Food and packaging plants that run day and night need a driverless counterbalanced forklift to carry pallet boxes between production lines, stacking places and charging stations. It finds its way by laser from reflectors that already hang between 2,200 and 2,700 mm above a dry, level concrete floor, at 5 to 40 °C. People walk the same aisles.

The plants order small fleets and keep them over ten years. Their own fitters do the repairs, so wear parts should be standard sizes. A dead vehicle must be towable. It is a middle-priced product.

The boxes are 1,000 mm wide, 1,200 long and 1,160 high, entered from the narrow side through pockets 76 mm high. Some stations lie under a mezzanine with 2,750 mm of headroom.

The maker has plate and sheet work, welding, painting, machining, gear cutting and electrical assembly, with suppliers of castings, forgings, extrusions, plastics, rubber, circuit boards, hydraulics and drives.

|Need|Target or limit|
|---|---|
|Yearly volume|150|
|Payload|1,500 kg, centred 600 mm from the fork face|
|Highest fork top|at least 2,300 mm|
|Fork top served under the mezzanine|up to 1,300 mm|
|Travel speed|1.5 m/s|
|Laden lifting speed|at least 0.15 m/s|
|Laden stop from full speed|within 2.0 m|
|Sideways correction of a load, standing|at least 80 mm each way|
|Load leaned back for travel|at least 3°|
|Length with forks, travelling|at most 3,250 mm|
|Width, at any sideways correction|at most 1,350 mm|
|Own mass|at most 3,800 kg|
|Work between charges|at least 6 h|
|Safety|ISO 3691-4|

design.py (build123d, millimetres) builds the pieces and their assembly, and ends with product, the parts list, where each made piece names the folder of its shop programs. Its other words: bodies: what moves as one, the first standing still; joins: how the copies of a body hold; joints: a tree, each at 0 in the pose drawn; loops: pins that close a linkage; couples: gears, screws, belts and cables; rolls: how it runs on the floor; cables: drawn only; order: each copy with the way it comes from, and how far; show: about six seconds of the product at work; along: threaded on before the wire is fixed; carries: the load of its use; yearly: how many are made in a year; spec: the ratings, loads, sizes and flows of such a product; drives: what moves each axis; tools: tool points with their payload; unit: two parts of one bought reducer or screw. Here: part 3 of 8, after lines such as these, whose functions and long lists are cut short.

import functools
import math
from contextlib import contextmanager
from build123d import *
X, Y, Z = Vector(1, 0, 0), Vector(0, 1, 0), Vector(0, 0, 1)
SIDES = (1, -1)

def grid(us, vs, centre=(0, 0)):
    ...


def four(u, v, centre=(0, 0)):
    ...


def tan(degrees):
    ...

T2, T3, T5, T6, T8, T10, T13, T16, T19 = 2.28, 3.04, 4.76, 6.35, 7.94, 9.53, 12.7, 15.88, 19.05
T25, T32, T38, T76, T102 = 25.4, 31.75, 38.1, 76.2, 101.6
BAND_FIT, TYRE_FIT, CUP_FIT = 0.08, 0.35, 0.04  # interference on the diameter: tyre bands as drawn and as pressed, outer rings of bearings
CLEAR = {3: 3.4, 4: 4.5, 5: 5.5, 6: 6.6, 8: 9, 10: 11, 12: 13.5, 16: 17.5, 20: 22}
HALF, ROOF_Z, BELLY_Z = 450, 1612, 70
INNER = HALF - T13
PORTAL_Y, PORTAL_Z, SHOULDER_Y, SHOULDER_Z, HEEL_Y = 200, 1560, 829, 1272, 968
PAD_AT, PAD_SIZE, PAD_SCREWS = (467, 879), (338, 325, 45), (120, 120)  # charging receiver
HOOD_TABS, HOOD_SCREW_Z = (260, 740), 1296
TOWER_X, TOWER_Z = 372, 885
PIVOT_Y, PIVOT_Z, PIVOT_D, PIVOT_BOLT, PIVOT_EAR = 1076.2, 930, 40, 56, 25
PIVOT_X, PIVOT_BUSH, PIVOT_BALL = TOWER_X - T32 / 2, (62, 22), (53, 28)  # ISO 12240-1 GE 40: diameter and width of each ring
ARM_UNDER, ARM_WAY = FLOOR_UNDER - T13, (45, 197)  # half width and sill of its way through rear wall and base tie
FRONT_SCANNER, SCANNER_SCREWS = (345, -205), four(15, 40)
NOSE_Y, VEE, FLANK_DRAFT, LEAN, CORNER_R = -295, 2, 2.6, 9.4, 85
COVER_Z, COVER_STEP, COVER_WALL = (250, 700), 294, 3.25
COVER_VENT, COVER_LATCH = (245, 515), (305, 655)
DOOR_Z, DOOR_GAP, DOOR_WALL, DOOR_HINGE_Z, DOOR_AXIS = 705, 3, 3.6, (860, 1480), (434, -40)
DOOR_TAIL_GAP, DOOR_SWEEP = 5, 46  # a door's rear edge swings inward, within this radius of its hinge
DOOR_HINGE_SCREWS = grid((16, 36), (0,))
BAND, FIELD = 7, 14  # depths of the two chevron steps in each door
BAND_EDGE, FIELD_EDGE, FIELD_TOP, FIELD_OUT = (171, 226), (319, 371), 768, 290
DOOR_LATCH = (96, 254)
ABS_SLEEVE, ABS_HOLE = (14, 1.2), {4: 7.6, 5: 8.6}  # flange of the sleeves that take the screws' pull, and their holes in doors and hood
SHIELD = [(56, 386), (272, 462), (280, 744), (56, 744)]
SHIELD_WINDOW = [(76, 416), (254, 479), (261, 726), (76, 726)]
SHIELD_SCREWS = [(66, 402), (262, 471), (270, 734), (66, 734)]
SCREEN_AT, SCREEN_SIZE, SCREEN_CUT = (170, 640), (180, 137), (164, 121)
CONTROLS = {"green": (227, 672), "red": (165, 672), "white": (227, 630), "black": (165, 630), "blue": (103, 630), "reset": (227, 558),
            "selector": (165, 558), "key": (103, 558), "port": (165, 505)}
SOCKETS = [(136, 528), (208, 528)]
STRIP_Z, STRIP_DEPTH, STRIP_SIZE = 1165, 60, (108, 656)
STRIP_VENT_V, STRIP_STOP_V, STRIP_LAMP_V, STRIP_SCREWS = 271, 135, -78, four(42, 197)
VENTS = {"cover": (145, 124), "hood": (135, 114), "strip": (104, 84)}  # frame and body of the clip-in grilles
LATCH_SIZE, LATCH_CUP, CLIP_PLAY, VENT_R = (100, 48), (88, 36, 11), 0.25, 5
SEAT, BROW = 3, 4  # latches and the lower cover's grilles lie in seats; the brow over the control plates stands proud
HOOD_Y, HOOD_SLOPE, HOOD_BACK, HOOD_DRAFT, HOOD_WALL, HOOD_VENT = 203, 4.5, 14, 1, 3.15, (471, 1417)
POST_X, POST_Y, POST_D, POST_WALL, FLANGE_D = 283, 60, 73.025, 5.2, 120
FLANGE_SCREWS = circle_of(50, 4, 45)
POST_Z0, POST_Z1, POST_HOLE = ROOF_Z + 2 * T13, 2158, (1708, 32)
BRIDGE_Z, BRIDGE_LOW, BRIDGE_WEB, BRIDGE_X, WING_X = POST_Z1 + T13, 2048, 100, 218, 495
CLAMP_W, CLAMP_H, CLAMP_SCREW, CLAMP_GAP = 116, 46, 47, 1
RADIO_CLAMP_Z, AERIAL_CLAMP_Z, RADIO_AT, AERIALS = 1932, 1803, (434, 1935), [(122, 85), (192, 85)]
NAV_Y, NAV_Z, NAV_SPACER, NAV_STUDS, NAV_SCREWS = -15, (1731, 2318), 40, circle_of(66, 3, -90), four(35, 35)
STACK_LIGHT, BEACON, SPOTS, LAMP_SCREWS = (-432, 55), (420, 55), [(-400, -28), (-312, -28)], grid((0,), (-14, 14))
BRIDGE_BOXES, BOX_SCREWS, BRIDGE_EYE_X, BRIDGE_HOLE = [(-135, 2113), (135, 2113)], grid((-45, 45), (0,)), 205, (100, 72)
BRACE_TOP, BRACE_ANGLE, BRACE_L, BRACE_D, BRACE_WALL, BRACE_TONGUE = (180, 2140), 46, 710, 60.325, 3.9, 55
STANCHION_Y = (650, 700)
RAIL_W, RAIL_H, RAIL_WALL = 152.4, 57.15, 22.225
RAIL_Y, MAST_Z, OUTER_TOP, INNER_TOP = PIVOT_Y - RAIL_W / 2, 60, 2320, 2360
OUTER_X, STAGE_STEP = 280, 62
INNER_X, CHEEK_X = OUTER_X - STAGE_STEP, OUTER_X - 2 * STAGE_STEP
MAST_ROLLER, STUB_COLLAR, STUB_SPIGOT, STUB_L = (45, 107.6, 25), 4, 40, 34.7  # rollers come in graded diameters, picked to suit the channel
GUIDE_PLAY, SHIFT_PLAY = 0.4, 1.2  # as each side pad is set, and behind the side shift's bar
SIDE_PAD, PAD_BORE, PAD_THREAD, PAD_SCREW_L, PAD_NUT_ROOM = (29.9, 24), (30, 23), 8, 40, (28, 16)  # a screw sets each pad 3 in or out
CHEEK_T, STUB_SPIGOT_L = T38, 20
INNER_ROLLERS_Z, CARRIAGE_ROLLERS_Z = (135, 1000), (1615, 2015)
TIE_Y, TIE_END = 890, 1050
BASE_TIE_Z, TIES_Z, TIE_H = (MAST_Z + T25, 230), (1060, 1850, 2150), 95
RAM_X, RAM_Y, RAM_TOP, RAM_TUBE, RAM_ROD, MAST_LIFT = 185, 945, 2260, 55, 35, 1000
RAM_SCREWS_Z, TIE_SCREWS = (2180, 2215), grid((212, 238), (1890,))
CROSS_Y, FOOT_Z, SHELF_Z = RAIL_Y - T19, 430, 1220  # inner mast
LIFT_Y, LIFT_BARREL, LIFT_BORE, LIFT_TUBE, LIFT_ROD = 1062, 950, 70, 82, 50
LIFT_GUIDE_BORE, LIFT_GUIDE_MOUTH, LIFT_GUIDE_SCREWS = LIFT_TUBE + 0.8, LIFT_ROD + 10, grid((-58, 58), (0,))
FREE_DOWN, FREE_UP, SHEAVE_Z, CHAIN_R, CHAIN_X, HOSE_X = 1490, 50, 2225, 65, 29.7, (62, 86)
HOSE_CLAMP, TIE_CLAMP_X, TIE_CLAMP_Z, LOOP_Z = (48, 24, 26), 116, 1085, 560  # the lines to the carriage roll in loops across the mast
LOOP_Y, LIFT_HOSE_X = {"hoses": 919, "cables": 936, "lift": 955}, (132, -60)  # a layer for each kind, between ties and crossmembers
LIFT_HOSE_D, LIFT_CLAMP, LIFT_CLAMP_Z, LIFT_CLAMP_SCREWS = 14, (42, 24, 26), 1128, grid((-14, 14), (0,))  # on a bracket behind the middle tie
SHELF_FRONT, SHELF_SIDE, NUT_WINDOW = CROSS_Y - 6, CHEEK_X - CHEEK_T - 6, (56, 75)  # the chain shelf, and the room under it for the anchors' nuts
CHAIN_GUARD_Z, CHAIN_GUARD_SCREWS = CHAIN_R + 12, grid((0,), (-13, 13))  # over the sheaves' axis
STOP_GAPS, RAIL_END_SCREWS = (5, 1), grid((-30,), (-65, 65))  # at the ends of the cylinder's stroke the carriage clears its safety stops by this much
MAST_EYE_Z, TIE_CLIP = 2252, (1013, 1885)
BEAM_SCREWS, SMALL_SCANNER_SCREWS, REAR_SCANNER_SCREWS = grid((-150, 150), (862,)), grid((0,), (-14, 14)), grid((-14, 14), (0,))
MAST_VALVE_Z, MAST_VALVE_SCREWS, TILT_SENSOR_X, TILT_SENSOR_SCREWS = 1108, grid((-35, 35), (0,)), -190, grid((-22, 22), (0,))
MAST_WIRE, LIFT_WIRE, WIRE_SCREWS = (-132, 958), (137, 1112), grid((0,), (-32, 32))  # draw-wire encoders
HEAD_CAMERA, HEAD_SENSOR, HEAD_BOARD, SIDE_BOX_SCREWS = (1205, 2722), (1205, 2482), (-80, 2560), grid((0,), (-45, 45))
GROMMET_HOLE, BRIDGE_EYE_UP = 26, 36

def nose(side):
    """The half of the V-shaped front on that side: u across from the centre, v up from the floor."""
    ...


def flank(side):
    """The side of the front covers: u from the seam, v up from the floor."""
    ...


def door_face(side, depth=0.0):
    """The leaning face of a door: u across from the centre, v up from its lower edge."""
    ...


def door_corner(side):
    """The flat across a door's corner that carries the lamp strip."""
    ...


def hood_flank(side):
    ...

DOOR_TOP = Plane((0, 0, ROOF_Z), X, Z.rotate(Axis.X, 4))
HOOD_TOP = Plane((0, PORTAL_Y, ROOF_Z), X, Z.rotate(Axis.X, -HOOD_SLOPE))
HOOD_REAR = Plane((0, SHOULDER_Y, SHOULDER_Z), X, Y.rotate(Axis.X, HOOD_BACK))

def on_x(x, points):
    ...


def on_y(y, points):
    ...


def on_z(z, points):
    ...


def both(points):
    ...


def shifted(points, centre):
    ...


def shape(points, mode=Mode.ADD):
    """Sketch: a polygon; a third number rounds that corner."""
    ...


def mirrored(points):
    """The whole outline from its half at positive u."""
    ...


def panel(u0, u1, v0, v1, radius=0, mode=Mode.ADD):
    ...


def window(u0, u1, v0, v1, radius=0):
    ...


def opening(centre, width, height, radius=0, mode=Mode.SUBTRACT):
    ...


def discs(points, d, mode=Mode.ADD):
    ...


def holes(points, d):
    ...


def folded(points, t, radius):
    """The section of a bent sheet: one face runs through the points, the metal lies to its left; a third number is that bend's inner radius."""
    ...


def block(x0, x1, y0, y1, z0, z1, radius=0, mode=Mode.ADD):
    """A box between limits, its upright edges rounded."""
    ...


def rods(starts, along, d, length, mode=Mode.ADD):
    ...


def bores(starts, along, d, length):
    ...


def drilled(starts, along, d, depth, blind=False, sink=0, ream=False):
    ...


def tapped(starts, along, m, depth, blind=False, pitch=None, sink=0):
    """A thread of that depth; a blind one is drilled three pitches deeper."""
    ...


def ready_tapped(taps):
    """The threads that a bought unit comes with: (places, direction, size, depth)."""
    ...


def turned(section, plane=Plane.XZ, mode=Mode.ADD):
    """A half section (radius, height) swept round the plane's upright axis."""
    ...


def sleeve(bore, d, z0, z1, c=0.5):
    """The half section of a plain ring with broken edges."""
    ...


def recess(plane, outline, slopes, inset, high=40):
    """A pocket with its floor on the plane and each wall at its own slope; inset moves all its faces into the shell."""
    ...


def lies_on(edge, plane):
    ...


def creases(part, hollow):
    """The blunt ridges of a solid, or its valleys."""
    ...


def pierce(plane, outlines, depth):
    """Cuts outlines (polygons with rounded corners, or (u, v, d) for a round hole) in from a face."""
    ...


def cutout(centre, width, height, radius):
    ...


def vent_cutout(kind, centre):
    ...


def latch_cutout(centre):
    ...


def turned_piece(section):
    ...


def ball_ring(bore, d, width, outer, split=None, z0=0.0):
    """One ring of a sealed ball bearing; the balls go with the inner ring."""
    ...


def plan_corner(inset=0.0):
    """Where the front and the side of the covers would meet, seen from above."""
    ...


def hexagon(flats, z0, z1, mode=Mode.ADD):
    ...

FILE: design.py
def make_quarter_turn_cam():
    with BuildPart() as cam:
        with BuildSketch(Plane.XY.offset(-T13 - 0.1)):
            panel(-10, 10, -10, 36, 8)
            opening((0, 0), 7.96, 7.96)
        extrude(amount=-4)
    return cam.part


PAD_TAPS = [(on_x(0, four(*PAD_SCREWS)), X, 6, 12)]


def make_charging_pad():
    """The receiver of the contactless charger: a cast back, with a plug on its leading edge."""
    w, h, t = PAD_SIZE
    with BuildPart() as pad:
        with BuildSketch(Plane.YZ):
            opening((0, 0), w - 6, h - 6, 8, Mode.ADD)
        extrude(amount=t - 14)
        with BuildSketch(Plane.YZ):
            panel(-w / 2 - 34, -w / 2 + 5, 10, 135, 3)
        extrude(amount=t - 18)
        with BuildSketch(Plane.YZ.offset(t - 20)):
            for k in range(11):
                panel(-w / 2 - 35, -w / 2 + 2, 17 + 10.5 * k, 21 + 10.5 * k)
        extrude(amount=3, mode=Mode.SUBTRACT)
        ready_tapped(PAD_TAPS)
    return pad.part


PAD_LID_SCREWS = [p for p in grid([74 * k for k in range(-2, 3)], [73 * k for k in range(-2, 3)]) if abs(p[0]) > 140 or abs(p[1]) > 140]


def make_charging_pad_face():
    w, h, t = PAD_SIZE
    with BuildPart() as face:
        with BuildSketch(Plane.YZ.offset(t - 14)):
            opening((0, 0), w, h, 8, Mode.ADD)
        extrude(amount=14)
        chamfer(face.edges().group_by(Axis.X)[-1], 2)
        bores(on_x(t, PAD_LID_SCREWS), -X, 10.2, 14)
    return face.part


def make_charging_pad_screw():
    with BuildPart() as head:
        rods([Vector()], Z, 10, 13)
        hexagon(5, 9, 13, Mode.SUBTRACT)
    return head.part


def make_document_pocket():
    with BuildPart() as pocket:
        block(0, 10, 768, 848, 882, 1004)
        block(2, 8, 771, 845, 885, 1004, mode=Mode.SUBTRACT)
    return pocket.part


# ======================================================================== Thermoformed covers

def seat(plane, centre, size, inset, round_end=0):
    """A shallow seat with sloping walls for a fitting of that size; inset moves all its faces into the shell."""
    (w, h), grow = size, 2 + inset * tan(15)
    corners = [(u, v, h / 2 + grow - 1 if (u - centre[0]) * round_end > 0 else r) for u, v, r in cutout(centre, w + 2 * grow, h + 2 * grow, 5 + grow)]
    with BuildSketch(plane.offset(-SEAT - inset), mode=Mode.PRIVATE) as floor:
        shape(corners)
    extrude(plane.offset(-SEAT - inset) * floor.sketch_local, amount=SEAT + 1, dir=plane.z_dir, taper=-60, mode=Mode.SUBTRACT)


def brow(inset):
    """The raised band that runs from the control plate's field over the door's top."""
    face, top = door_face(1, inset - BROW), DOOR_TOP.offset(BROW / 4 - inset)
    foot = Plane(door_face(1).from_local_coords((0, FIELD_TOP + 24, 0)), face.x_dir, face.z_dir.rotate(Axis((0, 0, 0), face.x_dir), 40)).offset(-inset)
    end = Plane((FIELD_OUT + 10, 0, 0), z_dir=X).offset(-inset)
    with BuildPart(mode=Mode.PRIVATE) as band:
        block(-70, HALF, NOSE_Y, 30, STRIP_Z, ROOF_Z + 30)
        for plane in (face, top, foot, end):
            split(bisect_by=plane, keep=Keep.BOTTOM)
        fillet([e for e in band.edges() if lies_on(e, face) and lies_on(e, top)], 27 - inset)
        fillet([e for e in band.edges() if lies_on(e, face) and lies_on(e, foot)], 20 - inset)
        fillet([e for e in band.edges() if lies_on(e, end) and e.center().Y < 29 and e.center().Z > STRIP_Z + 1], 14 - inset)
    return band.part


def door_form(inset):
    """The right-hand door as a solid that runs past its trimmed edges; inset 0 is the outside, one wall the forming tool."""
    face, side, top = door_face(1, inset), flank(1).offset(-inset), DOOR_TOP.offset(-inset)
    low = -70
    with BuildPart() as form:
        block(low, HALF + 30, NOSE_Y - 40, 30, DOOR_Z - 50, ROOF_Z + 30)
        for plane in (face, side, top):
            split(bisect_by=plane, keep=Keep.BOTTOM)
        fillet([e for e in form.edges() if lies_on(e, face) and lies_on(e, side)], CORNER_R - inset)
        fillet([e for e in form.edges() if lies_on(e, top) and e.center().X > low + 1 and e.center().Y < 29], 24 - inset)
        end = STRIP_SIZE[1] / 2 + 6
        add(recess(door_corner(1), [(-150, -end), (150, -end), (150, end), (-150, end)], [42, 80, 42, 80], inset, 60), mode=Mode.SUBTRACT)
        for depth, (near, far) in ((BAND, BAND_EDGE), (FIELD, FIELD_EDGE)):
            beyond = near - (far - near) * 130 / FIELD_OUT
            add(recess(door_face(1, depth), [(-130, beyond), (FIELD_OUT, far), (FIELD_OUT, FIELD_TOP), (-130, FIELD_TOP)], [30, 22, 40, 30], inset, 30), mode=Mode.SUBTRACT)
        seat(door_face(1, BAND), DOOR_LATCH, LATCH_SIZE, inset, 1)
        fillet(creases(form.part, hollow=False), 11 - inset)
        fillet(creases(form.part, hollow=True), 4 + inset)
        add(brow(inset))
    return form.part


def door_openings(side):
    """What is routed out of a door: (plane, outlines)."""
    flip = lambda points: [(side * p[0], *p[1:]) for p in points]
    strip = [cutout((0, s * STRIP_VENT_V), 92, 92, 7) for s in SIDES] + [cutout((0, 15), 56, 330, 8)] + [(u, v, ABS_HOLE[4]) for u, v in STRIP_SCREWS]
    return [(door_face(side, FIELD), [[(*p, 8) for p in flip(SHIELD_WINDOW)]] + [(u, v, ABS_HOLE[4]) for u, v in flip(SHIELD_SCREWS)]),
            (door_face(side, BAND + SEAT), [latch_cutout((side * DOOR_LATCH[0], DOOR_LATCH[1]))]), (door_corner(side), strip)]

def door(side):
    with BuildPart() as shell:
        add(door_form(0))
        add(door_form(DOOR_WALL), mode=Mode.SUBTRACT)
        block(DOOR_GAP / 2, HALF + 30, NOSE_Y - 40, -DOOR_TAIL_GAP, DOOR_Z, ROOF_Z + 30, mode=Mode.INTERSECT)
        if side < 0:
            mirror(about=Plane.YZ, mode=Mode.REPLACE)
        for plane, outlines in door_openings(side):
            pierce(plane, outlines, DOOR_WALL)
    return shell.part


def make_right_door():
    return door(1)


def make_left_door():
    return door(-1)


def cover_form(inset):
    """The lower cover as a solid that runs past its trimmed edges, with a step at its foot."""
    def plan(depth):
        x, y, front, side = plan_corner(depth)
        shape(mirrored([(0, front, 30 - depth), (x, y, CORNER_R - depth), (side + 30 * tan(FLANK_DRAFT), 30)]))

    with BuildPart() as form:
        with BuildSketch(Plane.XY.offset(COVER_STEP - 4 + inset)):
            plan(inset)
        extrude(amount=COVER_Z[1] + 4 - COVER_STEP + 4 - 2 * inset)
        fillet([e for e in form.edges() if abs(e.bounding_box().size.Z) < 1e-3 and e.center().Y < 29], 14 - inset)
        with BuildSketch(Plane.XY.offset(COVER_Z[0] - 30)):
            plan(inset + 5)
        extrude(amount=COVER_Z[1] - COVER_Z[0] + 60)
        for s in SIDES:
            seat(nose(s), (s * COVER_VENT[0], COVER_VENT[1]), (VENTS["cover"][0],) * 2, inset)
            seat(nose(s), (s * COVER_LATCH[0], COVER_LATCH[1]), LATCH_SIZE, inset, -s)
        for hollow, radius in ((False, 11 - inset), (True, 4 + inset)):
            fillet([e for e in creases(form.part, hollow) if COVER_STEP + 50 < e.center().Z < COVER_Z[1] - 8], radius)
    return form.part


def cover_openings():
    return [(nose(s).offset(-SEAT), [vent_cutout("cover", (s * COVER_VENT[0], COVER_VENT[1])), latch_cutout((s * COVER_LATCH[0], COVER_LATCH[1]))]) for s in SIDES]


def make_lower_cover():
    with BuildPart() as shell:
        add(cover_form(0))
        add(cover_form(COVER_WALL), mode=Mode.SUBTRACT)
        block(-HALF - 30, HALF + 30, NOSE_Y - 40, -DOOR_GAP, *COVER_Z, mode=Mode.INTERSECT)
        for plane, outlines in cover_openings():
            pierce(plane, outlines, COVER_WALL)
    return shell.part


def hood_form(inset):
    top, rear = HOOD_TOP.offset(-inset), HOOD_REAR.offset(-inset)
    sides = [hood_flank(s).offset(-inset) for s in SIDES]
    with BuildPart() as form:
        block(-HALF - 30, HALF + 30, HOOD_Y - 40, SHOULDER_Y + 40, SHOULDER_Z - 30, ROOF_Z + 30)
        for plane in (top, rear, *sides):
            split(bisect_by=plane, keep=Keep.BOTTOM)
        fillet([e for e in form.edges() if lies_on(e, top) and lies_on(e, rear)], 50 - inset)
        fillet([e for e in form.edges() if any(lies_on(e, p) for p in sides) and e.center().Y > HOOD_Y - 39 and e.center().Z > SHOULDER_Z - 29], 22 - inset)
    return form.part


def hood_openings():
    v = HOOD_VENT[1] - SHOULDER_Z
    sides = [(hood_flank(s), [vent_cutout("hood", (s * HOOD_VENT[0], v))] + [(s * y, HOOD_SCREW_Z - SHOULDER_Z, ABS_HOLE[5]) for y in HOOD_TABS]) for s in SIDES]
    return sides + [(HOOD_TOP, [cutout((T10 / 2 + T16 / 2, sum(STANCHION_Y) / 2 - PORTAL_Y + 2), 26, 66, 6)])]


def make_hood():
    with BuildPart() as shell:
        add(hood_form(0))
        add(hood_form(HOOD_WALL), mode=Mode.SUBTRACT)
        block(-HALF - 30, HALF + 30, HOOD_Y, SHOULDER_Y + 40, SHOULDER_Z + 2, ROOF_Z + 30, mode=Mode.INTERSECT)
        for plane, outlines in hood_openings():
            pierce(plane, outlines, HOOD_WALL)
    return shell.part


# ======================================================================== What the covers carry; each sits on its panel's face z = 0

def barbs(half, length, grip):
    """Two catches that spring out behind a panel of thickness grip."""
    with BuildSketch(Plane.YZ, mode=Mode.PRIVATE) as catch:
        for s in SIDES:
            shape([(s * (half - 1), -grip), (s * (half + CLIP_PLAY + 0.5), -grip), (s * half, -grip - 5), (s * (half - 1), -grip - 5)])
    extrude(catch.sketch, amount=length / 2, both=True)


def vent(kind, grip, deep=8):
    frame, body = VENTS[kind]
    clear, count = body - 12, round((body - 12) / 11.5)
    with BuildPart() as grille:
        block(-frame / 2, frame / 2, -frame / 2, frame / 2, 0, 7, 4)
        chamfer(grille.edges().group_by(Axis.Z)[-1], 2.5)
        block(-body / 2, body / 2, -body / 2, body / 2, -grip - deep, 0, 5)
        block(2 - body / 2, body / 2 - 2, 2 - body / 2, body / 2 - 2, -grip - deep, 0, 3, Mode.SUBTRACT)
        with BuildSketch(Plane.YZ):
            for k in range(count):
                v = clear * (k / count - 0.5)
                shape([(v + 4, 0), (v + 10, 0), (v + 6, 7), (v, 7)])
        extrude(amount=clear / 2, both=True, mode=Mode.SUBTRACT)
        barbs(body / 2, 24, grip)
    return grille.part


def make_cover_vent():
    return vent("cover", COVER_WALL, 7)


def make_hood_vent():
    return vent("hood", HOOD_WALL)


def make_strip_vent():
    return vent("strip", T2)


def filter_fan(kind):
    """The fan that is clipped into the back of a grille."""
    size = VENTS[kind][1] - 4
    with BuildPart() as fan:
        block(-size / 2, size / 2, -size / 2, size / 2, -28, -3, 3)
        bores([Vector()], -Z, size - 5, 28)
        rods([Vector(0, 0, -28)], Z, size * 0.38, 23)
        block(-size / 2, size / 2, -2.5, 2.5, -28, -26)
        with BuildSketch(Plane.XY.offset(-24)):
            with PolarLocations(size * 0.31, 7):
                Rectangle(size * 0.3, 2, rotation=20)
        extrude(amount=17)
    return fan.part


def make_hood_fan():
    return filter_fan("hood")


def make_strip_fan():
    return filter_fan("strip")


def make_latch():
    """A flush cup whose screw draws the door onto its strike; its round end points to +x."""
    (w, h), (a, b, deep) = LATCH_SIZE, LATCH_CUP
    with BuildPart() as latch:
        with BuildSketch():
            shape([(-w / 2, -h / 2, 4), (w / 2, -h / 2, h / 2 - 1), (w / 2, h / 2, h / 2 - 1), (-w / 2, h / 2, 4)])
        extrude(amount=2.5)
        block(-a / 2, a / 2, -b / 2, b / 2, -deep, 0, 7)
        block(2 - a / 2, a / 2 - 2, 2 - b / 2, b / 2 - 2, 2 - deep, 2.5, 12, Mode.SUBTRACT)
        bores([Vector()], -Z, CLEAR[6], deep)
        barbs(b / 2, 24, max(DOOR_WALL, COVER_WALL))
    return latch.part


def door_hinge_fixed(side):
    """The gooseneck half with the pin, on the inside of a side wall."""
    x, y = DOOR_AXIS
    with BuildPart() as half:
        with BuildSketch(Plane.XY.offset(-12)):
            shape([(INNER, 46), (INNER - 4, 46), (INNER - 4, 9), (382, 9, 14), (382, y - 4, 14), (x, y - 4), (x, y + 4), (390, y + 4, 6), (390, 1, 6), (INNER, 1)])
            discs([DOOR_AXIS], 16)
        extrude(amount=24)
        rods([Vector(x, y, 12)], Z, 8, 22)
        bores(on_x(INNER, DOOR_HINGE_SCREWS), -X, CLEAR[5], 4)
        if side < 0:
            mirror(about=Plane.YZ, mode=Mode.REPLACE)
    return half.part


def door_hinge_moving(side):
    """The half with the socket, bonded into a door."""
    x, y = DOOR_AXIS
    with BuildPart() as half:
        with BuildSketch(flank(1).offset(-DOOR_WALL)):
            panel(y - 12, -8, 12, 72, 5)
        extrude(amount=-3)
        rods([Vector(x, y, 12)], Z, 17, 26)
        bores([Vector(x, y, 12)], Z, 8.1, 26)
        if side < 0:
            mirror(about=Plane.YZ, mode=Mode.REPLACE)
    return half.part


def make_right_hinge_pin():
    return door_hinge_fixed(1)


def make_left_hinge_pin():
    return door_hinge_fixed(-1)


def make_right_hinge_socket():
    return door_hinge_moving(1)


def make_left_hinge_socket():
    return door_hinge_moving(-1)


def abs_sleeve(m, wall):
    """It takes a screw's pull through an ABS wall; its flange bears on the wall's face z = 0."""
    (d, t), bore, outside = ABS_SLEEVE, CLEAR[m] / 2, ABS_HOLE[m] / 2 - 0.3
    return turned_piece([(bore, -t), (d / 2, -t), (d / 2, 0), (outside, 0), (outside, wall), (bore, wall)])


def make_door_sleeve():
    return abs_sleeve(4, DOOR_WALL)


def make_hood_sleeve():
    return abs_sleeve(5, HOOD_WALL)


CONTROL_HOLE = 22.3  # IEC 60947-5-1


def make_button_plate():
    with BuildPart() as plate:
        with BuildSketch():
            shape([(-u, v, 5) for u, v in SHIELD])
            holes([(-u, v) for u, v in SHIELD_SCREWS], CLEAR[4])
            holes([(-u, v) for u, v in CONTROLS.values()], CONTROL_HOLE)
        extrude(amount=T2)
    return plate.part


def make_screen_plate():
    with BuildPart() as plate:
        with BuildSketch():
            shape([(u, v, 5) for u, v in SHIELD])
            holes(SHIELD_SCREWS, CLEAR[4])
            holes(SOCKETS, CONTROL_HOLE)
            opening(SCREEN_AT, SCREEN_CUT[0] + 2 * CLIP_PLAY, SCREEN_CUT[1] + 2 * CLIP_PLAY, 2)
        extrude(amount=T2)
    return plate.part


def make_lamp_strip():
    with BuildPart() as plate:
        with BuildSketch():
            opening((0, 0), *STRIP_SIZE, 5, Mode.ADD)
            for s in SIDES:
                shape(vent_cutout("strip", (0, s * STRIP_VENT_V)), Mode.SUBTRACT)
            holes([(0, STRIP_STOP_V), (0, STRIP_LAMP_V)], CONTROL_HOLE)
            holes(STRIP_SCREWS, CLEAR[4])
        extrude(amount=T2)
    return plate.part


def make_screen():
    (w, h), (a, b) = SCREEN_SIZE, SCREEN_CUT
    with BuildPart() as screen:
        block(-w / 2, w / 2, -h / 2, h / 2, 0, 6, 6)
        chamfer(screen.edges().group_by(Axis.Z)[-1], 1.5)
        block(-a / 2, a / 2, -b / 2, b / 2, -40, 0, 2)
        block(2 - a / 2, a / 2 - 2, 2 - b / 2, b / 2 - 2, -37, -1, mode=Mode.SUBTRACT)
        bores([Vector(0, 0, -40)], Z, 3, 3)
        block(-75, 75, -44, 44, 4.5, 6, mode=Mode.SUBTRACT)
        barbs(b / 2, 24, T2)
    return screen.part


def make_screen_glass():
    with BuildPart() as glass:
        block(-75, 75, -44, 44, 4.5, 6)
    return glass.part


def control_barrel():
    """The M22 x 1.5 barrel of a panel control."""
    rods([Vector()], -Z, 22, 14)


def make_button_bezel():
    with BuildPart() as bezel:
        turned([(0, 0), (14.7, 0), (14.7, 8), (13, 11), (11.5, 11), (11.5, 4), (0, 4)])
        control_barrel()
    return bezel.part


def make_button_cap():
    return turned_piece([(0, 4), (11.4, 4), (11.4, 12, 1.5), (0, 12.5)])


def make_selector_knob():
    with BuildPart() as knob:
        rods([Vector(0, 0, 4)], Z, 22.8, 8)
        block(-3.5, 3.5, -13, 13, 11.1, 26, 2)
    return knob.part


def make_key():
    with BuildPart() as key:
        rods([Vector(0, 0, 4)], Z, 22.8, 9)
        with BuildSketch(Plane.YZ):
            shape([(-4, 12), (4, 12), (4, 18), (12, 20, 3), (12, 42, 6), (-12, 42, 6), (-12, 20, 3), (-4, 18)])
            holes([(0, 35)], 6)
        extrude(amount=1.2, both=True)
    return key.part


def make_service_port():
    with BuildPart() as port:
        block(-15, 15, -14, 14, 0, 10, 3)
        block(-7, 7, -6, 6, 2, 10, mode=Mode.SUBTRACT)
        control_barrel()
    return port.part


def make_pendant_socket():
    with BuildPart() as socket:
        turned([(0, 0), (14, 0), (14, 5), (10, 5), (10, 28), (8, 28), (8, 16), (0, 16)])
        control_barrel()
    return socket.part


def make_contact_block():
    """Fixing nut and terminal block behind a panel control."""
    with BuildPart() as back:
        rods([Vector(0, 0, -T2)], -Z, 29, 14)
        block(-15, 15, -18, 18, -46, -T2 - 14, 2)
        bores([Vector()], -Z, 22, 15.5)
    return back.part


def make_stop_collar():
    with BuildPart() as collar:
        turned([(0, 0), (30, 0), (30, 1.5), (15, 2.5), (15, 14), (0, 14)])
        control_barrel()
    return collar.part


def make_stop_head():
    return turned_piece([(0, 14), (11, 14), (11, 20), (20, 21), (20, 35, 4), (0, 39)])


def make_amber_lamp():
    with BuildPart() as lamp:
        with BuildSketch():
            SlotOverall(150, 52, rotation=90)
        extrude(amount=28)
        fillet(lamp.edges().group_by(Axis.Z)[-1], 18)
        control_barrel()
    return lamp.part


# ======================================================================== Scanners and lamps

SCANNER_TAPS = [(on_z(0, SCANNER_SCREWS), -Z, 6, 14)]


def make_floor_scanner():
    """It hangs from its base, z = 0."""
    with BuildPart() as body:
        block(-55, 55, -55, 55, -112, 0, 18)
        ready_tapped(SCANNER_TAPS)
    return body.part


def make_floor_scanner_window():
    return turned_piece([(0, -112), (54, -112), (54, -130), (47, -172), (0, -172)])


def make_floor_scanner_cap():
    return turned_piece([(0, -172), (57, -172), (57, -188, 3), (0, -188)])


SMALL_SCANNER_TAPS = [(on_z(0, SMALL_SCANNER_SCREWS), Z, 5, 12), (on_y(50, shifted(REAR_SCANNER_SCREWS, (0, 40))), -Y, 5, 12)]


def make_small_scanner():
    with BuildPart() as body:
        with BuildSketch():
            shape([(-45, 50, 6), (-45, -50, 40), (45, -50, 40), (45, 50, 6)])
        extrude(amount=48)
        ready_tapped(SMALL_SCANNER_TAPS)
    return body.part


def make_small_scanner_window():
    return turned_piece([(0, 48), (38, 48), (44, 78), (0, 78)])


def make_small_scanner_cap():
    return turned_piece([(0, 78), (45, 78), (45, 120, 8), (0, 120)])


ROPE_TAPS = [([Vector(0, v, 0) for v in (-25, 25)], Z, 5, 12)]


def make_rope_switch():
    """Drawn on its bracket, y up."""
    with BuildPart() as switch:
        block(-20, 20, -50, 50, 0, 40, 5)
        rods([Vector(0, -50, 20)], -Y, 24, 40)
        rods([Vector(0, -90, 20)], -Y, 10, 22)
        ready_tapped(ROPE_TAPS)
    return switch.part


def make_rope_switch_lamp():
    """It stands on the switch's side, along z."""
    return turned_piece([(0, 0), (20, 0), (20, 12), (28, 14), (28, 62, 20), (0, 62)])


def make_rope_clamp():
    with BuildPart() as clamp:
        block(-11, 11, -11, 11, -14, 14, 4)
        bores([Vector(0, 0, -14)], Z, 3.2, 28)
    return clamp.part


NAV_TAPS = [(on_z(0, NAV_SCREWS), Z, 5, 12)]


def make_navigation_base():
    with BuildPart() as base:
        block(-46, 46, -46, 46, 0, 20, 8)
        ready_tapped(NAV_TAPS)
    return base.part


def make_navigation_housing():
    with BuildPart() as housing:
        block(-46, 46, -46, 46, 20, 44, 8)
        chamfer(housing.edges().group_by(Axis.Z)[-1], 6)
    return housing.part


def make_navigation_head():
    return turned_piece([(0, 44), (37, 44), (37, 92), (0, 92)])


def make_navigation_cap():
    return turned_piece([(0, 92), (39, 92), (39, 101, 3), (0, 101)])


LAMP_TAPS = [(on_z(0, LAMP_SCREWS), -Z, 4, 10)]


def make_stack_light():
    """It hangs from z = 0."""
    with BuildPart() as lamp:
        turned([(0, 0), (26, 0), (26, -16), (19, -20), (19, -134), (0, -134)])
        ready_tapped(LAMP_TAPS)
    return lamp.part


def make_stack_light_green():
    return turned_piece([(0, -134), (20, -134), (20, -172), (0, -172)])


def make_stack_light_end():
    return turned_piece([(0, -172), (20, -172), (20, -210, 3), (0, -210)])


def make_beacon():
    with BuildPart() as base:
        turned([(0, 0), (46, 0), (46, -34), (0, -34)])
        ready_tapped(LAMP_TAPS)
    return base.part


def make_beacon_dome():
    return turned_piece([(0, -34), (43, -34), (39, -122, 22), (0, -122)])


SPOT_TAPS = [([Vector()], Z, 8, 14)]


def make_spot_lamp():
    with BuildPart() as lamp:
        turned([(0, -30), (22, -30, 8), (36, 0), (36, 28), (32, 28), (32, 24), (0, 28)], Plane((0, 0, 50), -X, Z))
        rods([Vector()], Z, 22, 24)
        ready_tapped(SPOT_TAPS)
    return lamp.part


def case(width, height, depth, taps, radius=5):
    """A closed box that stands on z = 0."""
    with BuildPart() as box:
        block(-width / 2, width / 2, -height / 2, height / 2, 0, depth, radius)
        chamfer(box.edges().group_by(Axis.Z)[-1], 2)
        ready_tapped(taps)
    return box.part


BOX_TAPS, SIDE_BOX_TAPS = [(on_z(0, BOX_SCREWS), Z, 5, 12)], [(on_z(0, SIDE_BOX_SCREWS), Z, 5, 12)]
SPLITTER_PORTS = grid((-45, -15, 15, 45), (-20, 20))


def make_splitter_box():
    with BuildPart() as box:
        add(case(130, 80, 36, BOX_TAPS))
        rods(on_z(36, SPLITTER_PORTS), Z, 19, 8)
        rods(on_z(44, SPLITTER_PORTS), Z, 13, 16)
    return box.part


def make_junction_box():
    with BuildPart() as box:
        add(case(130, 108, 84, BOX_TAPS))
        with BuildSketch(Plane.XY.offset(62)):
            opening((0, 0), 134, 112, 0, Mode.ADD)
            opening((0, 0), 128, 106, 4)
        extrude(amount=1.5, mode=Mode.SUBTRACT)
    return box.part


def make_radio():
    return case(72, 146, 45, SIDE_BOX_TAPS)


def aerial(length):
    with BuildPart() as rod:
        turned([(0, 0), (16, 0), (16, 12), (14.5, 14), (14.5, length, 6), (0, length)])
        ready_tapped(SPOT_TAPS)
    return rod.part


def make_short_aerial():
    return aerial(100)


def make_long_aerial():
    return aerial(200)


# ======================================================================== Sensor frame

def tube(d, wall, length):
    with BuildPart() as pipe:
        with BuildSketch():
            Circle(d / 2)
            Circle(d / 2 - wall, mode=Mode.SUBTRACT)
        extrude(amount=length)
    return pipe.part


def make_post():
    """The hole in its inner side is for drawing the cables in."""
    with BuildPart() as post:
        add(tube(POST_D, POST_WALL, POST_Z1 - POST_Z0))
        drilled([Vector(-POST_D / 2, 0, POST_HOLE[0] - POST_Z0)], X, POST_HOLE[1], 3 * POST_WALL)
    return post.part


def make_scanner_post():
    return tube(POST_D, POST_WALL, NAV_Z[1] - NAV_Z[0])


def make_brace():
    return tube(BRACE_D, BRACE_WALL, BRACE_L - 2 * BRACE_TONGUE)


def make_brace_tongue():
    half = math.sqrt((BRACE_D / 2 - BRACE_WALL) ** 2 - (T10 / 2) ** 2) - 0.03
    with BuildPart() as tongue:
        with BuildSketch():
            shape([(-22, -half, 20), (BRACE_TONGUE + 35, -half), (BRACE_TONGUE + 35, half), (-22, half, 20)])
            holes([(0, 0)], CLEAR[12])
        extrude(amount=T10 / 2, both=True)
    return tongue.part


def post_flange(threaded):
    with BuildPart() as flange:
        with BuildSketch():
            Circle(FLANGE_D / 2)
            holes([(0, 0)], 50)
        extrude(amount=T13)
        tapped(on_z(T13, FLANGE_SCREWS), -Z, 8, T13) if threaded else drilled(on_z(T13, FLANGE_SCREWS), -Z, CLEAR[8], T13)
    return flange.part


def make_post_foot():
    return post_flange(False)


def make_post_pad():
    return post_flange(True)


def make_bridge_plate():
    with BuildPart() as plate:
        with BuildSketch():
            shape(mirrored([(POST_X + 62, -2, 20), (WING_X - 15, 5, 25), (WING_X - 15, 105, 25), (POST_X + 62, 125, 20)]))
            holes([(0, NAV_Y)], POST_D + 6)
            holes(both([(POST_X, POST_Y)]), 50)
            holes(both(shifted(FLANGE_SCREWS, (POST_X, POST_Y))), CLEAR[8])
            holes(both([BRIDGE_HOLE]), 24)
            holes([STACK_LIGHT, BEACON], 12)
        extrude(amount=T8)
        drilled(on_z(T8, shifted(LAMP_SCREWS, STACK_LIGHT) + shifted(LAMP_SCREWS, BEACON)), -Z, CLEAR[4], T8)
    return plate.part


def make_bridge_web():
    with BuildPart() as web:
        with BuildSketch(Plane.XZ):
            panel(-BRIDGE_X, BRIDGE_X, BRIDGE_LOW + T6, BRIDGE_Z)
        extrude(amount=-T6)
        drilled(on_y(0, [p for box in BRIDGE_BOXES for p in shifted(BOX_SCREWS, box)]), Y, CLEAR[5], T6)
    return web.part


def make_bridge_sole():
    back = POST_Y + POST_D / 2 + 2
    with BuildPart() as plate:
        with BuildSketch():
            shape(mirrored([(CLAMP_W / 2, NAV_Y + POST_D / 2 + 2), (BRIDGE_X, NAV_Y + POST_D / 2 + 2), (BRIDGE_X, back - 18), (BRIDGE_X + 22, back),
                            (POST_X + 40, back, 5), (POST_X + 40, 125, 15)]))
        extrude(amount=T6)
    return plate.part


def make_bridge_cheek():
    with BuildPart() as cheek:
        with BuildSketch(Plane.YZ):
            panel(NAV_Y + POST_D / 2 + 2, BRIDGE_WEB, BRIDGE_LOW + T6, BRIDGE_Z)
        extrude(amount=T6 / 2, both=True)
    return cheek.part


def make_bridge_eye():
    with BuildPart() as eye:
        with BuildSketch(Plane.YZ):
            shape([(-28, 0), (28, 0), (28, 62, 27), (-28, 62, 27)])
            holes([(0, BRIDGE_EYE_UP)], GROMMET_HOLE)
        extrude(amount=T8 / 2, both=True)
    return eye.part


def make_brace_lug():
    y, z = BRACE_TOP
    with BuildPart() as cheek:
        with BuildSketch(Plane.YZ):
            shape([(BRIDGE_WEB + T6, BRIDGE_LOW + 30), (y + 24, z - 20, 15), (y + 24, z + 22, 15), (BRIDGE_WEB + T6, z + 22)])
        extrude(amount=T13)
        tapped(on_x(T13, [BRACE_TOP]), -X, 12, T13)
    return cheek.part


def clamp_half(threaded):
    """Half of a split pipe clamp about the origin, on the side of +y."""
    seat = CLAMP_H - 16
    with BuildPart() as half:
        with BuildSketch():
            shape(mirrored([(CLAMP_W / 2, CLAMP_GAP), (CLAMP_W / 2, seat), (CLAMP_W / 2 - 20, seat), (CLAMP_W / 2 - 26, CLAMP_H)]))
            holes([(0, 0)], POST_D)
        extrude(amount=T16)
        places = [Vector(s * CLAMP_SCREW, CLAMP_GAP, T16 / 2) for s in SIDES]
        tapped(places, Y, 6, 18, blind=True) if threaded else drilled(places, Y, CLEAR[6], seat - CLAMP_GAP)
    return half.part


def make_clamp_saddle():
    return clamp_half(True)


def make_clamp_cap():
    return clamp_half(False)


def make_scanner_flange():
    with BuildPart() as flange:
        with BuildSketch():
            Circle(85)
            holes([(0, 0)], 50)
        extrude(amount=T13)
        tapped(on_z(T13, NAV_STUDS), -Z, 8, T13)
    return flange.part


NAV_SPACER_SECTION = sleeve(CLEAR[8], 19, 0, NAV_SPACER)


def make_scanner_spacer():
    return turned_piece(NAV_SPACER_SECTION)


def make_scanner_table():
    with BuildPart() as table:
        with BuildSketch():
            opening((0, 0), 164, 164, 18, Mode.ADD)
            holes(NAV_STUDS, CLEAR[8])
        extrude(amount=T8)
        drilled(on_z(T8, NAV_SCREWS), -Z, CLEAR[5], T8)
    return table.part


def make_spot_bracket():
    front = POST_Y - POST_D / 2 - 2
    with BuildPart() as bracket:
        with BuildSketch():
            shape([(SPOTS[0][0] - 22, -48, 10), (-POST_X + 30, -48, 10), (-POST_X + 30, front), (-POST_X - 45, front), (SPOTS[0][0] - 22, -8, 10)])
            holes(SPOTS, CLEAR[8])
        extrude(amount=T6)
    return bracket.part


def make_radio_bracket():
    x, z = RADIO_AT
    with BuildPart() as bracket:
        with BuildSketch(Plane.XZ):
            shape([(POST_X - 28, RADIO_CLAMP_Z - 8), (x - 45, z - 70), (x + 36, z - 70, 6), (x + 36, z + 70, 6), (x - 45, z + 70), (POST_X - 28, RADIO_CLAMP_Z + T16 + 8)])
        extrude(amount=-T6)
        drilled(on_y(0, shifted(SIDE_BOX_SCREWS, RADIO_AT)), Y, CLEAR[5], T6)
    return bracket.part


def make_aerial_bracket():
    back = POST_Y + POST_D / 2 + 2
    with BuildPart() as bracket:
        with BuildSketch():
            shape([(AERIALS[0][0] - 22, 64, 10), (POST_X - 62, 64), (POST_X - 40, back), (POST_X + 28, back), (POST_X + 28, 122, 8), (AERIALS[0][0] - 22, 110, 10)])
            holes(AERIALS, CLEAR[8])
        extrude(amount=T6)
    return bracket.part


# ======================================================================== Mast

def rail(length):
    """A channel with its back on y = 0 and its flanges toward +y."""
    with BuildPart() as channel:
        with BuildSketch():
            panel(-RAIL_W / 2, RAIL_W / 2, 0, RAIL_H)
            window(RAIL_WALL - RAIL_W / 2, RAIL_W / 2 - RAIL_WALL, RAIL_WALL, RAIL_H)
        extrude(amount=length)
    return channel.part


def make_outer_rail():
    with BuildPart() as channel:
        add(rail(OUTER_TOP - MAST_Z))
        tapped([Vector(0, 0, MAST_EYE_Z - MAST_Z)], Y, 20, RAIL_WALL)
        drilled([Vector(0, 0, PIVOT_Z - MAST_Z)], Y, TRUNNION_SPIGOT[0], TRUNNION_SPIGOT[1] + 1, blind=True)
    return channel.part


def make_inner_rail():
    with BuildPart() as channel:
        add(rail(INNER_TOP - MAST_Z))
        drilled([Vector(0, 0, z - MAST_Z) for z in INNER_ROLLERS_Z], Y, STUB_SPIGOT, RAIL_WALL)
        tapped(on_z(0, [(v, -u) for u, v in RAIL_END_SCREWS]), Z, 10, 20, blind=True)
    return channel.part


def mast_tie(height):
    """A U-strap round the front of both outer rails."""
    with BuildPart() as strap:
        with BuildSketch():
            folded([(-OUTER_X - T16, TIE_END), (-OUTER_X - T16, TIE_Y), (OUTER_X + T16, TIE_Y), (OUTER_X + T16, TIE_END)], T16, 32)
        extrude(amount=height)
    return strap.part


def make_base_tie():
    (z0, z1), (half, sill) = BASE_TIE_Z, ARM_WAY
    with BuildPart() as strap:
        add(mast_tie(z1 - z0))
        with BuildSketch(Plane.XZ.offset(-TIE_Y)):
            panel(-half, half, sill - z0, z1, 15)
        extrude(amount=-T16, mode=Mode.SUBTRACT)
    return strap.part


def make_middle_tie():
    level = MAST_VALVE_Z - TIES_Z[0]
    with BuildPart() as strap:
        add(mast_tie(TIE_H))
        tapped(on_y(TIE_Y, shifted(MAST_VALVE_SCREWS, (0, level))), Y, 8, T16)
        tapped(on_y(TIE_Y, shifted(TILT_SENSOR_SCREWS, (TILT_SENSOR_X, level))), Y, 5, T16)
        tapped(on_y(TIE_Y, both([(TIE_CLAMP_X, TIE_CLAMP_Z - TIES_Z[0])])), Y, 6, T16)
    return strap.part


def make_upper_tie():
    with BuildPart() as strap:
        add(mast_tie(TIE_H))
        tapped(on_y(TIE_Y, shifted(TIE_SCREWS, (0, -TIES_Z[1]))), Y, 6, T16)
    return strap.part


def make_top_tie():
    with BuildPart() as strap:
        add(mast_tie(TIE_H))
        drilled(on_y(TIE_Y, grid((-RAM_X, RAM_X), [z - TIES_Z[2] for z in RAM_SCREWS_Z])), Y, CLEAR[8], T16)
    return strap.part


def make_mast_sole():
    with BuildPart() as plate:
        with BuildSketch():
            shape(mirrored([(OUTER_X + T16, TIE_Y, 48), (OUTER_X + T16, RAIL_Y)]))
        extrude(amount=T25)
        drilled(on_z(T25, both([(RAM_X, RAM_Y)])), -Z, CLEAR[12], T25)
        tapped(on_z(T25, shifted(WIRE_SCREWS, MAST_WIRE)), -Z, 5, 12, blind=True)
    return plate.part


TRUNNION_SHOULDER, TRUNNION_END, TRUNNION_SPIGOT = PIVOT_X - PIVOT_BALL[1] / 2 - OUTER_X, PIVOT_X + T38 / 2 - OUTER_X, (20, 10)
TRUNNION_SECTION = [(0, -TRUNNION_SPIGOT[1]), (TRUNNION_SPIGOT[0] / 2 - 1, -TRUNNION_SPIGOT[1]), (TRUNNION_SPIGOT[0] / 2 - 0.03, 1 - TRUNNION_SPIGOT[1]), (TRUNNION_SPIGOT[0] / 2 - 0.03, 0),
                    (44, 0), (44, 18), (34, 30), (34, TRUNNION_SHOULDER - 8), (22.5, TRUNNION_SHOULDER - 8), (22.5, TRUNNION_SHOULDER), (PIVOT_D / 2 - 0.015, TRUNNION_SHOULDER),
                    (PIVOT_D / 2 - 0.015, TRUNNION_END - 3), (PIVOT_D / 2 - 1.5, TRUNNION_END), (0, TRUNNION_END)]
PIVOT_SEAT, PIVOT_SEAT_DEPTH, PIVOT_SHOULDER = PIVOT_BUSH[0] - CUP_FIT, (T38 + PIVOT_BUSH[1]) / 2, 54


def make_trunnion():
    return turned_piece(TRUNNION_SECTION)


def make_pivot_block():
    """The bearing is pressed in from the mast's side, against a shoulder that takes the mast's side loads."""
    foot = TOWER_Z - PIVOT_Z
    with BuildPart() as housing:
        with BuildSketch():
            shape(mirrored([(PIVOT_BOLT + 18, foot), (PIVOT_BOLT + 18, foot + PIVOT_EAR), (PIVOT_BOLT - 13, foot + PIVOT_EAR), (PIVOT_BOLT - 13, 46, 40)]))
            holes([(0, 0)], PIVOT_SHOULDER)
        extrude(amount=T38 / 2, both=True)
        bores([Vector(0, 0, T38 / 2)], -Z, PIVOT_SEAT, PIVOT_SEAT_DEPTH)
        drilled([Vector(s * PIVOT_BOLT, foot + PIVOT_EAR, 0) for s in SIDES], -Y, CLEAR[16], PIVOT_EAR)
    return housing.part


def bearing_ball(bore, d, width, collar=0):
    """The inner ring of a spherical plain bearing, about z."""
    with BuildPart() as ring:
        Sphere(d / 2)
        Box(d, d, width, mode=Mode.INTERSECT)
        if collar:
            Cylinder(collar / 2, width)
        Cylinder(bore / 2, width, mode=Mode.SUBTRACT)
    return ring.part


def make_pivot_bush():
    """The lined outer ring; the two bearings align themselves to the welded trunnions and towers."""
    with BuildPart() as ring:
        turned(sleeve(PIVOT_D, PIVOT_BUSH[0], -PIVOT_BUSH[1] / 2, PIVOT_BUSH[1] / 2, 1))
        Sphere(PIVOT_BALL[0] / 2 + 0.03, mode=Mode.SUBTRACT)
    return ring.part


def make_pivot_ball():
    return bearing_ball(PIVOT_D, *PIVOT_BALL)


def make_lifting_ring():
    with BuildPart() as ring:
        turned([(0, -20), (10, -20), (10, 0), (20, 0), (17, 14), (0, 14)])
        with Locations((0, 0, 42)):
            Torus(30, 8, rotation=(90, 0, 0))
    return ring.part


ROLLER_END, STUB_SEAT = STUB_COLLAR + MAST_ROLLER[2], MAST_ROLLER[0] + 0.02
PAD_FLOOR, PAD_NUT_SEAT = STUB_L - PAD_BORE[1], PAD_NUT_ROOM[1] - STUB_SPIGOT_L
STUB_SECTION = [(0, PAD_NUT_SEAT), (PAD_NUT_ROOM[0] / 2, PAD_NUT_SEAT), (PAD_NUT_ROOM[0] / 2, -STUB_SPIGOT_L), (STUB_SPIGOT / 2 - 1, -STUB_SPIGOT_L), (STUB_SPIGOT / 2 - 0.02, 1 - STUB_SPIGOT_L),
                (STUB_SPIGOT / 2 - 0.02, 0), (29, 0), (29, STUB_COLLAR), (STUB_SEAT / 2, STUB_COLLAR),
                (STUB_SEAT / 2, ROLLER_END), (21.25, ROLLER_END), (21.25, ROLLER_END + 2), (STUB_SEAT / 2, ROLLER_END + 2), (STUB_SEAT / 2, STUB_L - 0.6),
                (MAST_ROLLER[0] / 2 - 0.6, STUB_L), (PAD_BORE[0] / 2 + 0.5, STUB_L), (PAD_BORE[0] / 2, STUB_L - 0.5), (PAD_BORE[0] / 2, PAD_FLOOR), (0, PAD_FLOOR)]
PAD_BACK = STAGE_STEP - RAIL_WALL - GUIDE_PLAY - SIDE_PAD[1]
SIDE_PAD_SECTION = [(0, 0), (SIDE_PAD[0] / 2 - 0.5, 0), (SIDE_PAD[0] / 2, 0.5), (SIDE_PAD[0] / 2, SIDE_PAD[1] - 1), (SIDE_PAD[0] / 2 - 1, SIDE_PAD[1]), (0, SIDE_PAD[1])]


def make_roller_stub():
    """The side pad slides in its nose; the pad's screw and lock nut are reached from between the rails, and lie below the rail's web."""
    with BuildPart() as stub:
        turned(STUB_SECTION)
        tapped([Vector(0, 0, PAD_FLOOR)], -Z, 12, PAD_FLOOR - PAD_NUT_SEAT)
    return stub.part


def make_side_pad():
    """It sits on its screw's end with strong threadlocker, and is set to the welded mast, and again as it wears."""
    with BuildPart() as pad:
        turned(SIDE_PAD_SECTION)
        tapped([Vector()], Z, 12, PAD_THREAD + 3, blind=True)
    return pad.part

def make_mast_roller_inner():
    return ball_ring(*MAST_ROLLER, False, 35)


def make_mast_roller_outer():
    return ball_ring(*MAST_ROLLER, True, 35)


def circlip(groove, t, back, lug_h, lug_w, gap, hole):
    """DIN 471, sprung into its groove."""
    inner, across = groove / 2, (gap + lug_w) / 2
    with BuildPart() as ring:
        with BuildSketch() as flat:
            discs([(0, 0.2 * back)], groove + 1.6 * back)
            for s in SIDES:
                panel(s * gap / 2, s * (gap / 2 + lug_w), -1.6 * inner - lug_h, -0.6 * inner)
            Circle(inner + lug_h, mode=Mode.INTERSECT)
            holes([(0, 0)], groove)
            window(-gap / 2, gap / 2, -inner - 2 * lug_h, 0)
            fillet(flat.vertices(), 0.15 * back)
            holes(both([(across, -math.sqrt((inner + lug_h - hole) ** 2 - across ** 2))]), hole)
        extrude(amount=t)
    return ring.part


def make_circlip_45():
    return circlip(42.5, 1.75, 4.7, 6.7, 5, 5.6, 2.5)


def make_circlip_40():
    return circlip(37.5, 1.75, 4.4, 6, 5, 5.6, 2.5)


def make_circlip_25():
    return circlip(23.9, 1.2, 3, 4.4, 4, 4.2, 2)


def make_upper_stop():
    with BuildPart() as stop:
        with BuildSketch():
            panel(RAIL_WALL, INNER_X - CHEEK_X + T25, -30, 30)
        extrude(amount=T25)
    return stop.part


def make_lower_stop():
    with BuildPart() as stop:
        with BuildSketch():
            shape([(0, -RAIL_W / 2), (0, RAIL_W / 2), (-RAIL_H, RAIL_W / 2), (CHEEK_X - T25 - INNER_X, 40, 10), (CHEEK_X - T25 - INNER_X, -40, 10), (-RAIL_H, -RAIL_W / 2)])
        extrude(amount=-T10)
        drilled(on_z(0, RAIL_END_SCREWS), -Z, CLEAR[10], T10)
    return stop.part


def make_foot_crossmember():
    with BuildPart() as plate:
        with BuildSketch(Plane.XZ):
            panel(-INNER_X + 8, INNER_X - 8, FOOT_Z - 180, FOOT_Z)
        extrude(amount=T19)
    return plate.part


def make_cylinder_shelf():
    with BuildPart() as shelf:
        with BuildSketch():
            shape([(-60, RAIL_Y), (60, RAIL_Y), (60, LIFT_Y + 41, 15), (-60, LIFT_Y + 41, 15)])
        extrude(amount=T25)
        drilled([Vector(0, LIFT_Y, T25)], -Z, CLEAR[12], T25)
    return shelf.part


def make_shelf_gusset():
    with BuildPart() as gusset:
        with BuildSketch(Plane.YZ):
            shape([(0, 0), (0, -150), (15, -150), (95, -15), (95, 0)])
        extrude(amount=T13 / 2, both=True)
    return gusset.part


def make_chain_crossmember():
    with BuildPart() as plate:
        with BuildSketch(Plane.XZ):
            panel(-INNER_X + 8, INNER_X - 8, SHELF_Z - 230, SHELF_Z)
            window(-NUT_WINDOW[0], NUT_WINDOW[0], SHELF_Z - NUT_WINDOW[1], SHELF_Z + 30, 20)
        extrude(amount=T19)
    return plate.part


def chain_y(run):
    """Where a chain hangs: -1 is the run to the mast, 1 the run to the carriage."""
    return LIFT_Y + run * CHAIN_R


CLAMP_X, CLAMP_Y = sum(HOSE_X) / 2, SHELF_FRONT - HOSE_CLAMP[2] / 2  # on the chain shelf's edge the lines to the carriage are gripped, so that they run over their pulleys as the chains do


def make_hose_clamp():
    """Its two halves part, so that finished hoses are laid in; drawn as one"""
    w, l, h = HOSE_CLAMP
    with BuildPart() as clamp:
        block(-w / 2, w / 2, -l / 2, l / 2, 0, h, 2)
        bores([Vector(x - CLAMP_X, -l / 2, h / 2) for x in HOSE_X], Y, HOSE_D, l)
        bores([Vector()], Z, CLEAR[6], h)
    return clamp.part


LIFT_CLAMP_SEAT = LIFT_HOSE_X[0] + LIFT_CLAMP[2] / 2


def make_lift_hose_clamp():
    """Its two halves part, so that the finished hose is laid in; drawn as one"""
    w, l, h = LIFT_CLAMP
    with BuildPart() as clamp:
        block(-w / 2, w / 2, -l / 2, l / 2, 0, h, 2)
        bores([Vector(0, -l / 2, h / 2)], Y, LIFT_HOSE_D, l)
        bores(on_z(0, LIFT_CLAMP_SCREWS), Z, CLEAR[6], h)
    return clamp.part


def make_hose_bracket():
    y, z = LOOP_Y["lift"], LIFT_CLAMP_Z
    with BuildPart() as bracket:
        with BuildSketch(Plane.YZ):
            shape([(TIE_Y + T16, z - 20), (y + 22, z - 20, 5), (y + 22, z + 20, 5), (TIE_Y + T16, z + 20)])
        extrude(amount=T8)
        tapped(on_x(T8, shifted(LIFT_CLAMP_SCREWS, (y, z))), -X, 6, T8)
    return bracket.part


def make_chain_shelf():
    """The crossmember is welded under it to within 26 of each anchor; 9.3 kN an anchor give 65 MPa in it, and 23 MPa in that weld."""
    with BuildPart() as shelf:
        with BuildSketch():
            shape(mirrored([(150, SHELF_FRONT, 8), (150, RAIL_Y + 12, 8), (SHELF_SIDE, RAIL_Y + 24, 8), (SHELF_SIDE, LIFT_Y + 41, 8)]))
            holes([(0, LIFT_Y)], LIFT_TUBE + 3)
            window(-LIFT_TUBE / 2 - 1.5, LIFT_TUBE / 2 + 1.5, LIFT_Y, LIFT_Y + 60)
        extrude(amount=T25)
        drilled(on_z(T25, both([(CHAIN_X, chain_y(-1))])), -Z, CLEAR[16], T25)
        tapped(on_y(SHELF_FRONT, both([(CLAMP_X, T25 / 2)])), Y, 6, 14, blind=True)
        tapped(on_z(T25, shifted(LIFT_GUIDE_SCREWS, (0, LIFT_Y))), -Z, 10, T25)
    return shelf.part


def make_cylinder_guide():
    """It holds the free lift's barrel upright and lets it slide, so that all the thrust goes into the cylinder shelf; its mouth passes the rod."""
    with BuildPart() as guide:
        with BuildSketch():
            Circle(LIFT_TUBE / 2 + 12)
            panel(-75, 75, -20, 38, 8)
            holes([(0, 0)], LIFT_GUIDE_BORE)
            shape(mirrored([(LIFT_GUIDE_MOUTH / 2, 0), (LIFT_GUIDE_MOUTH / 2, 35), (LIFT_GUIDE_MOUTH, 45), (LIFT_GUIDE_MOUTH, LIFT_TUBE)]), Mode.SUBTRACT)
            holes(LIFT_GUIDE_SCREWS, CLEAR[10])
        extrude(amount=T10)
    return guide.part


def make_mast_head():
    with BuildPart() as head:
        with BuildSketch():
            shape(mirrored([(INNER_X + 10, RAM_Y - 30, 25), (INNER_X + 10, RAIL_Y + RAIL_W, 5)]))
            window(-115, 115, RAIL_Y + 10, RAIL_Y + RAIL_W - 32, 25)
        extrude(amount=T32)
        drilled(on_z(T32, both([(RAM_X, RAM_Y)])), -Z, CLEAR[12], T32)
        tapped(on_z(0, shifted(WIRE_SCREWS, LIFT_WIRE) + [MAST_WIRE]), Z, 5, 12, blind=True)
    return head.part


RAM_TAPS = [([Vector()], Z, 12, 20), ([Vector(0, TIE_Y + T16 - RAM_Y, z - BASE_TIE_Z[0]) for z in RAM_SCREWS_Z], Y, 8, 12)]
RAM_L, RAM_ROD_L, RAM_GLAND = RAM_TOP - BASE_TIE_Z[0], INNER_TOP - RAM_TOP + 180 + MAST_LIFT, 150
RAM_ROD_TAPS = [([Vector()], -Z, 12, 24)]


def make_mast_ram():
    """The barrel of a displacement ram, standing on z = 0."""
    rest = INNER_TOP - RAM_ROD_L - BASE_TIE_Z[0]
    with BuildPart() as barrel:
        turned([(0, 0), (RAM_TUBE / 2, 0), (RAM_TUBE / 2, RAM_L), (RAM_ROD / 2 + 0.05, RAM_L), (RAM_ROD / 2 + 0.05, RAM_L - RAM_GLAND), (22, RAM_L - RAM_GLAND), (22, rest), (10, rest),
                (10, 30), (0, 30)])
        block(-12, 12, TIE_Y + T16 - RAM_Y, -22.5, RAM_SCREWS_Z[0] - BASE_TIE_Z[0] - 14, RAM_SCREWS_Z[1] - BASE_TIE_Z[0] + 14)
        rods([Vector(0, -20, 190)], -Y, 24, 18)
        ready_tapped(RAM_TAPS)
    return barrel.part


def make_mast_ram_rod():
    """It hangs from z = 0."""
    with BuildPart() as rod:
        turned([(0, 0), (RAM_ROD / 2, 0), (RAM_ROD / 2, 30 - RAM_ROD_L), (21.9, 30 - RAM_ROD_L), (21.9, -RAM_ROD_L), (0, -RAM_ROD_L)])
        ready_tapped(RAM_ROD_TAPS)
    return rod.part


LIFT_TAPS, LIFT_FLOOR, LIFT_PISTON, LIFT_PORT = [([Vector()], Z, 12, 20)], 25, 50, 45
LIFT_ROD_TAPS = [(on_z(CHAIN_GUARD_Z, CHAIN_GUARD_SCREWS), -Z, 8, 18)]
LIFT_STROKE = (FREE_DOWN + FREE_UP) / 2
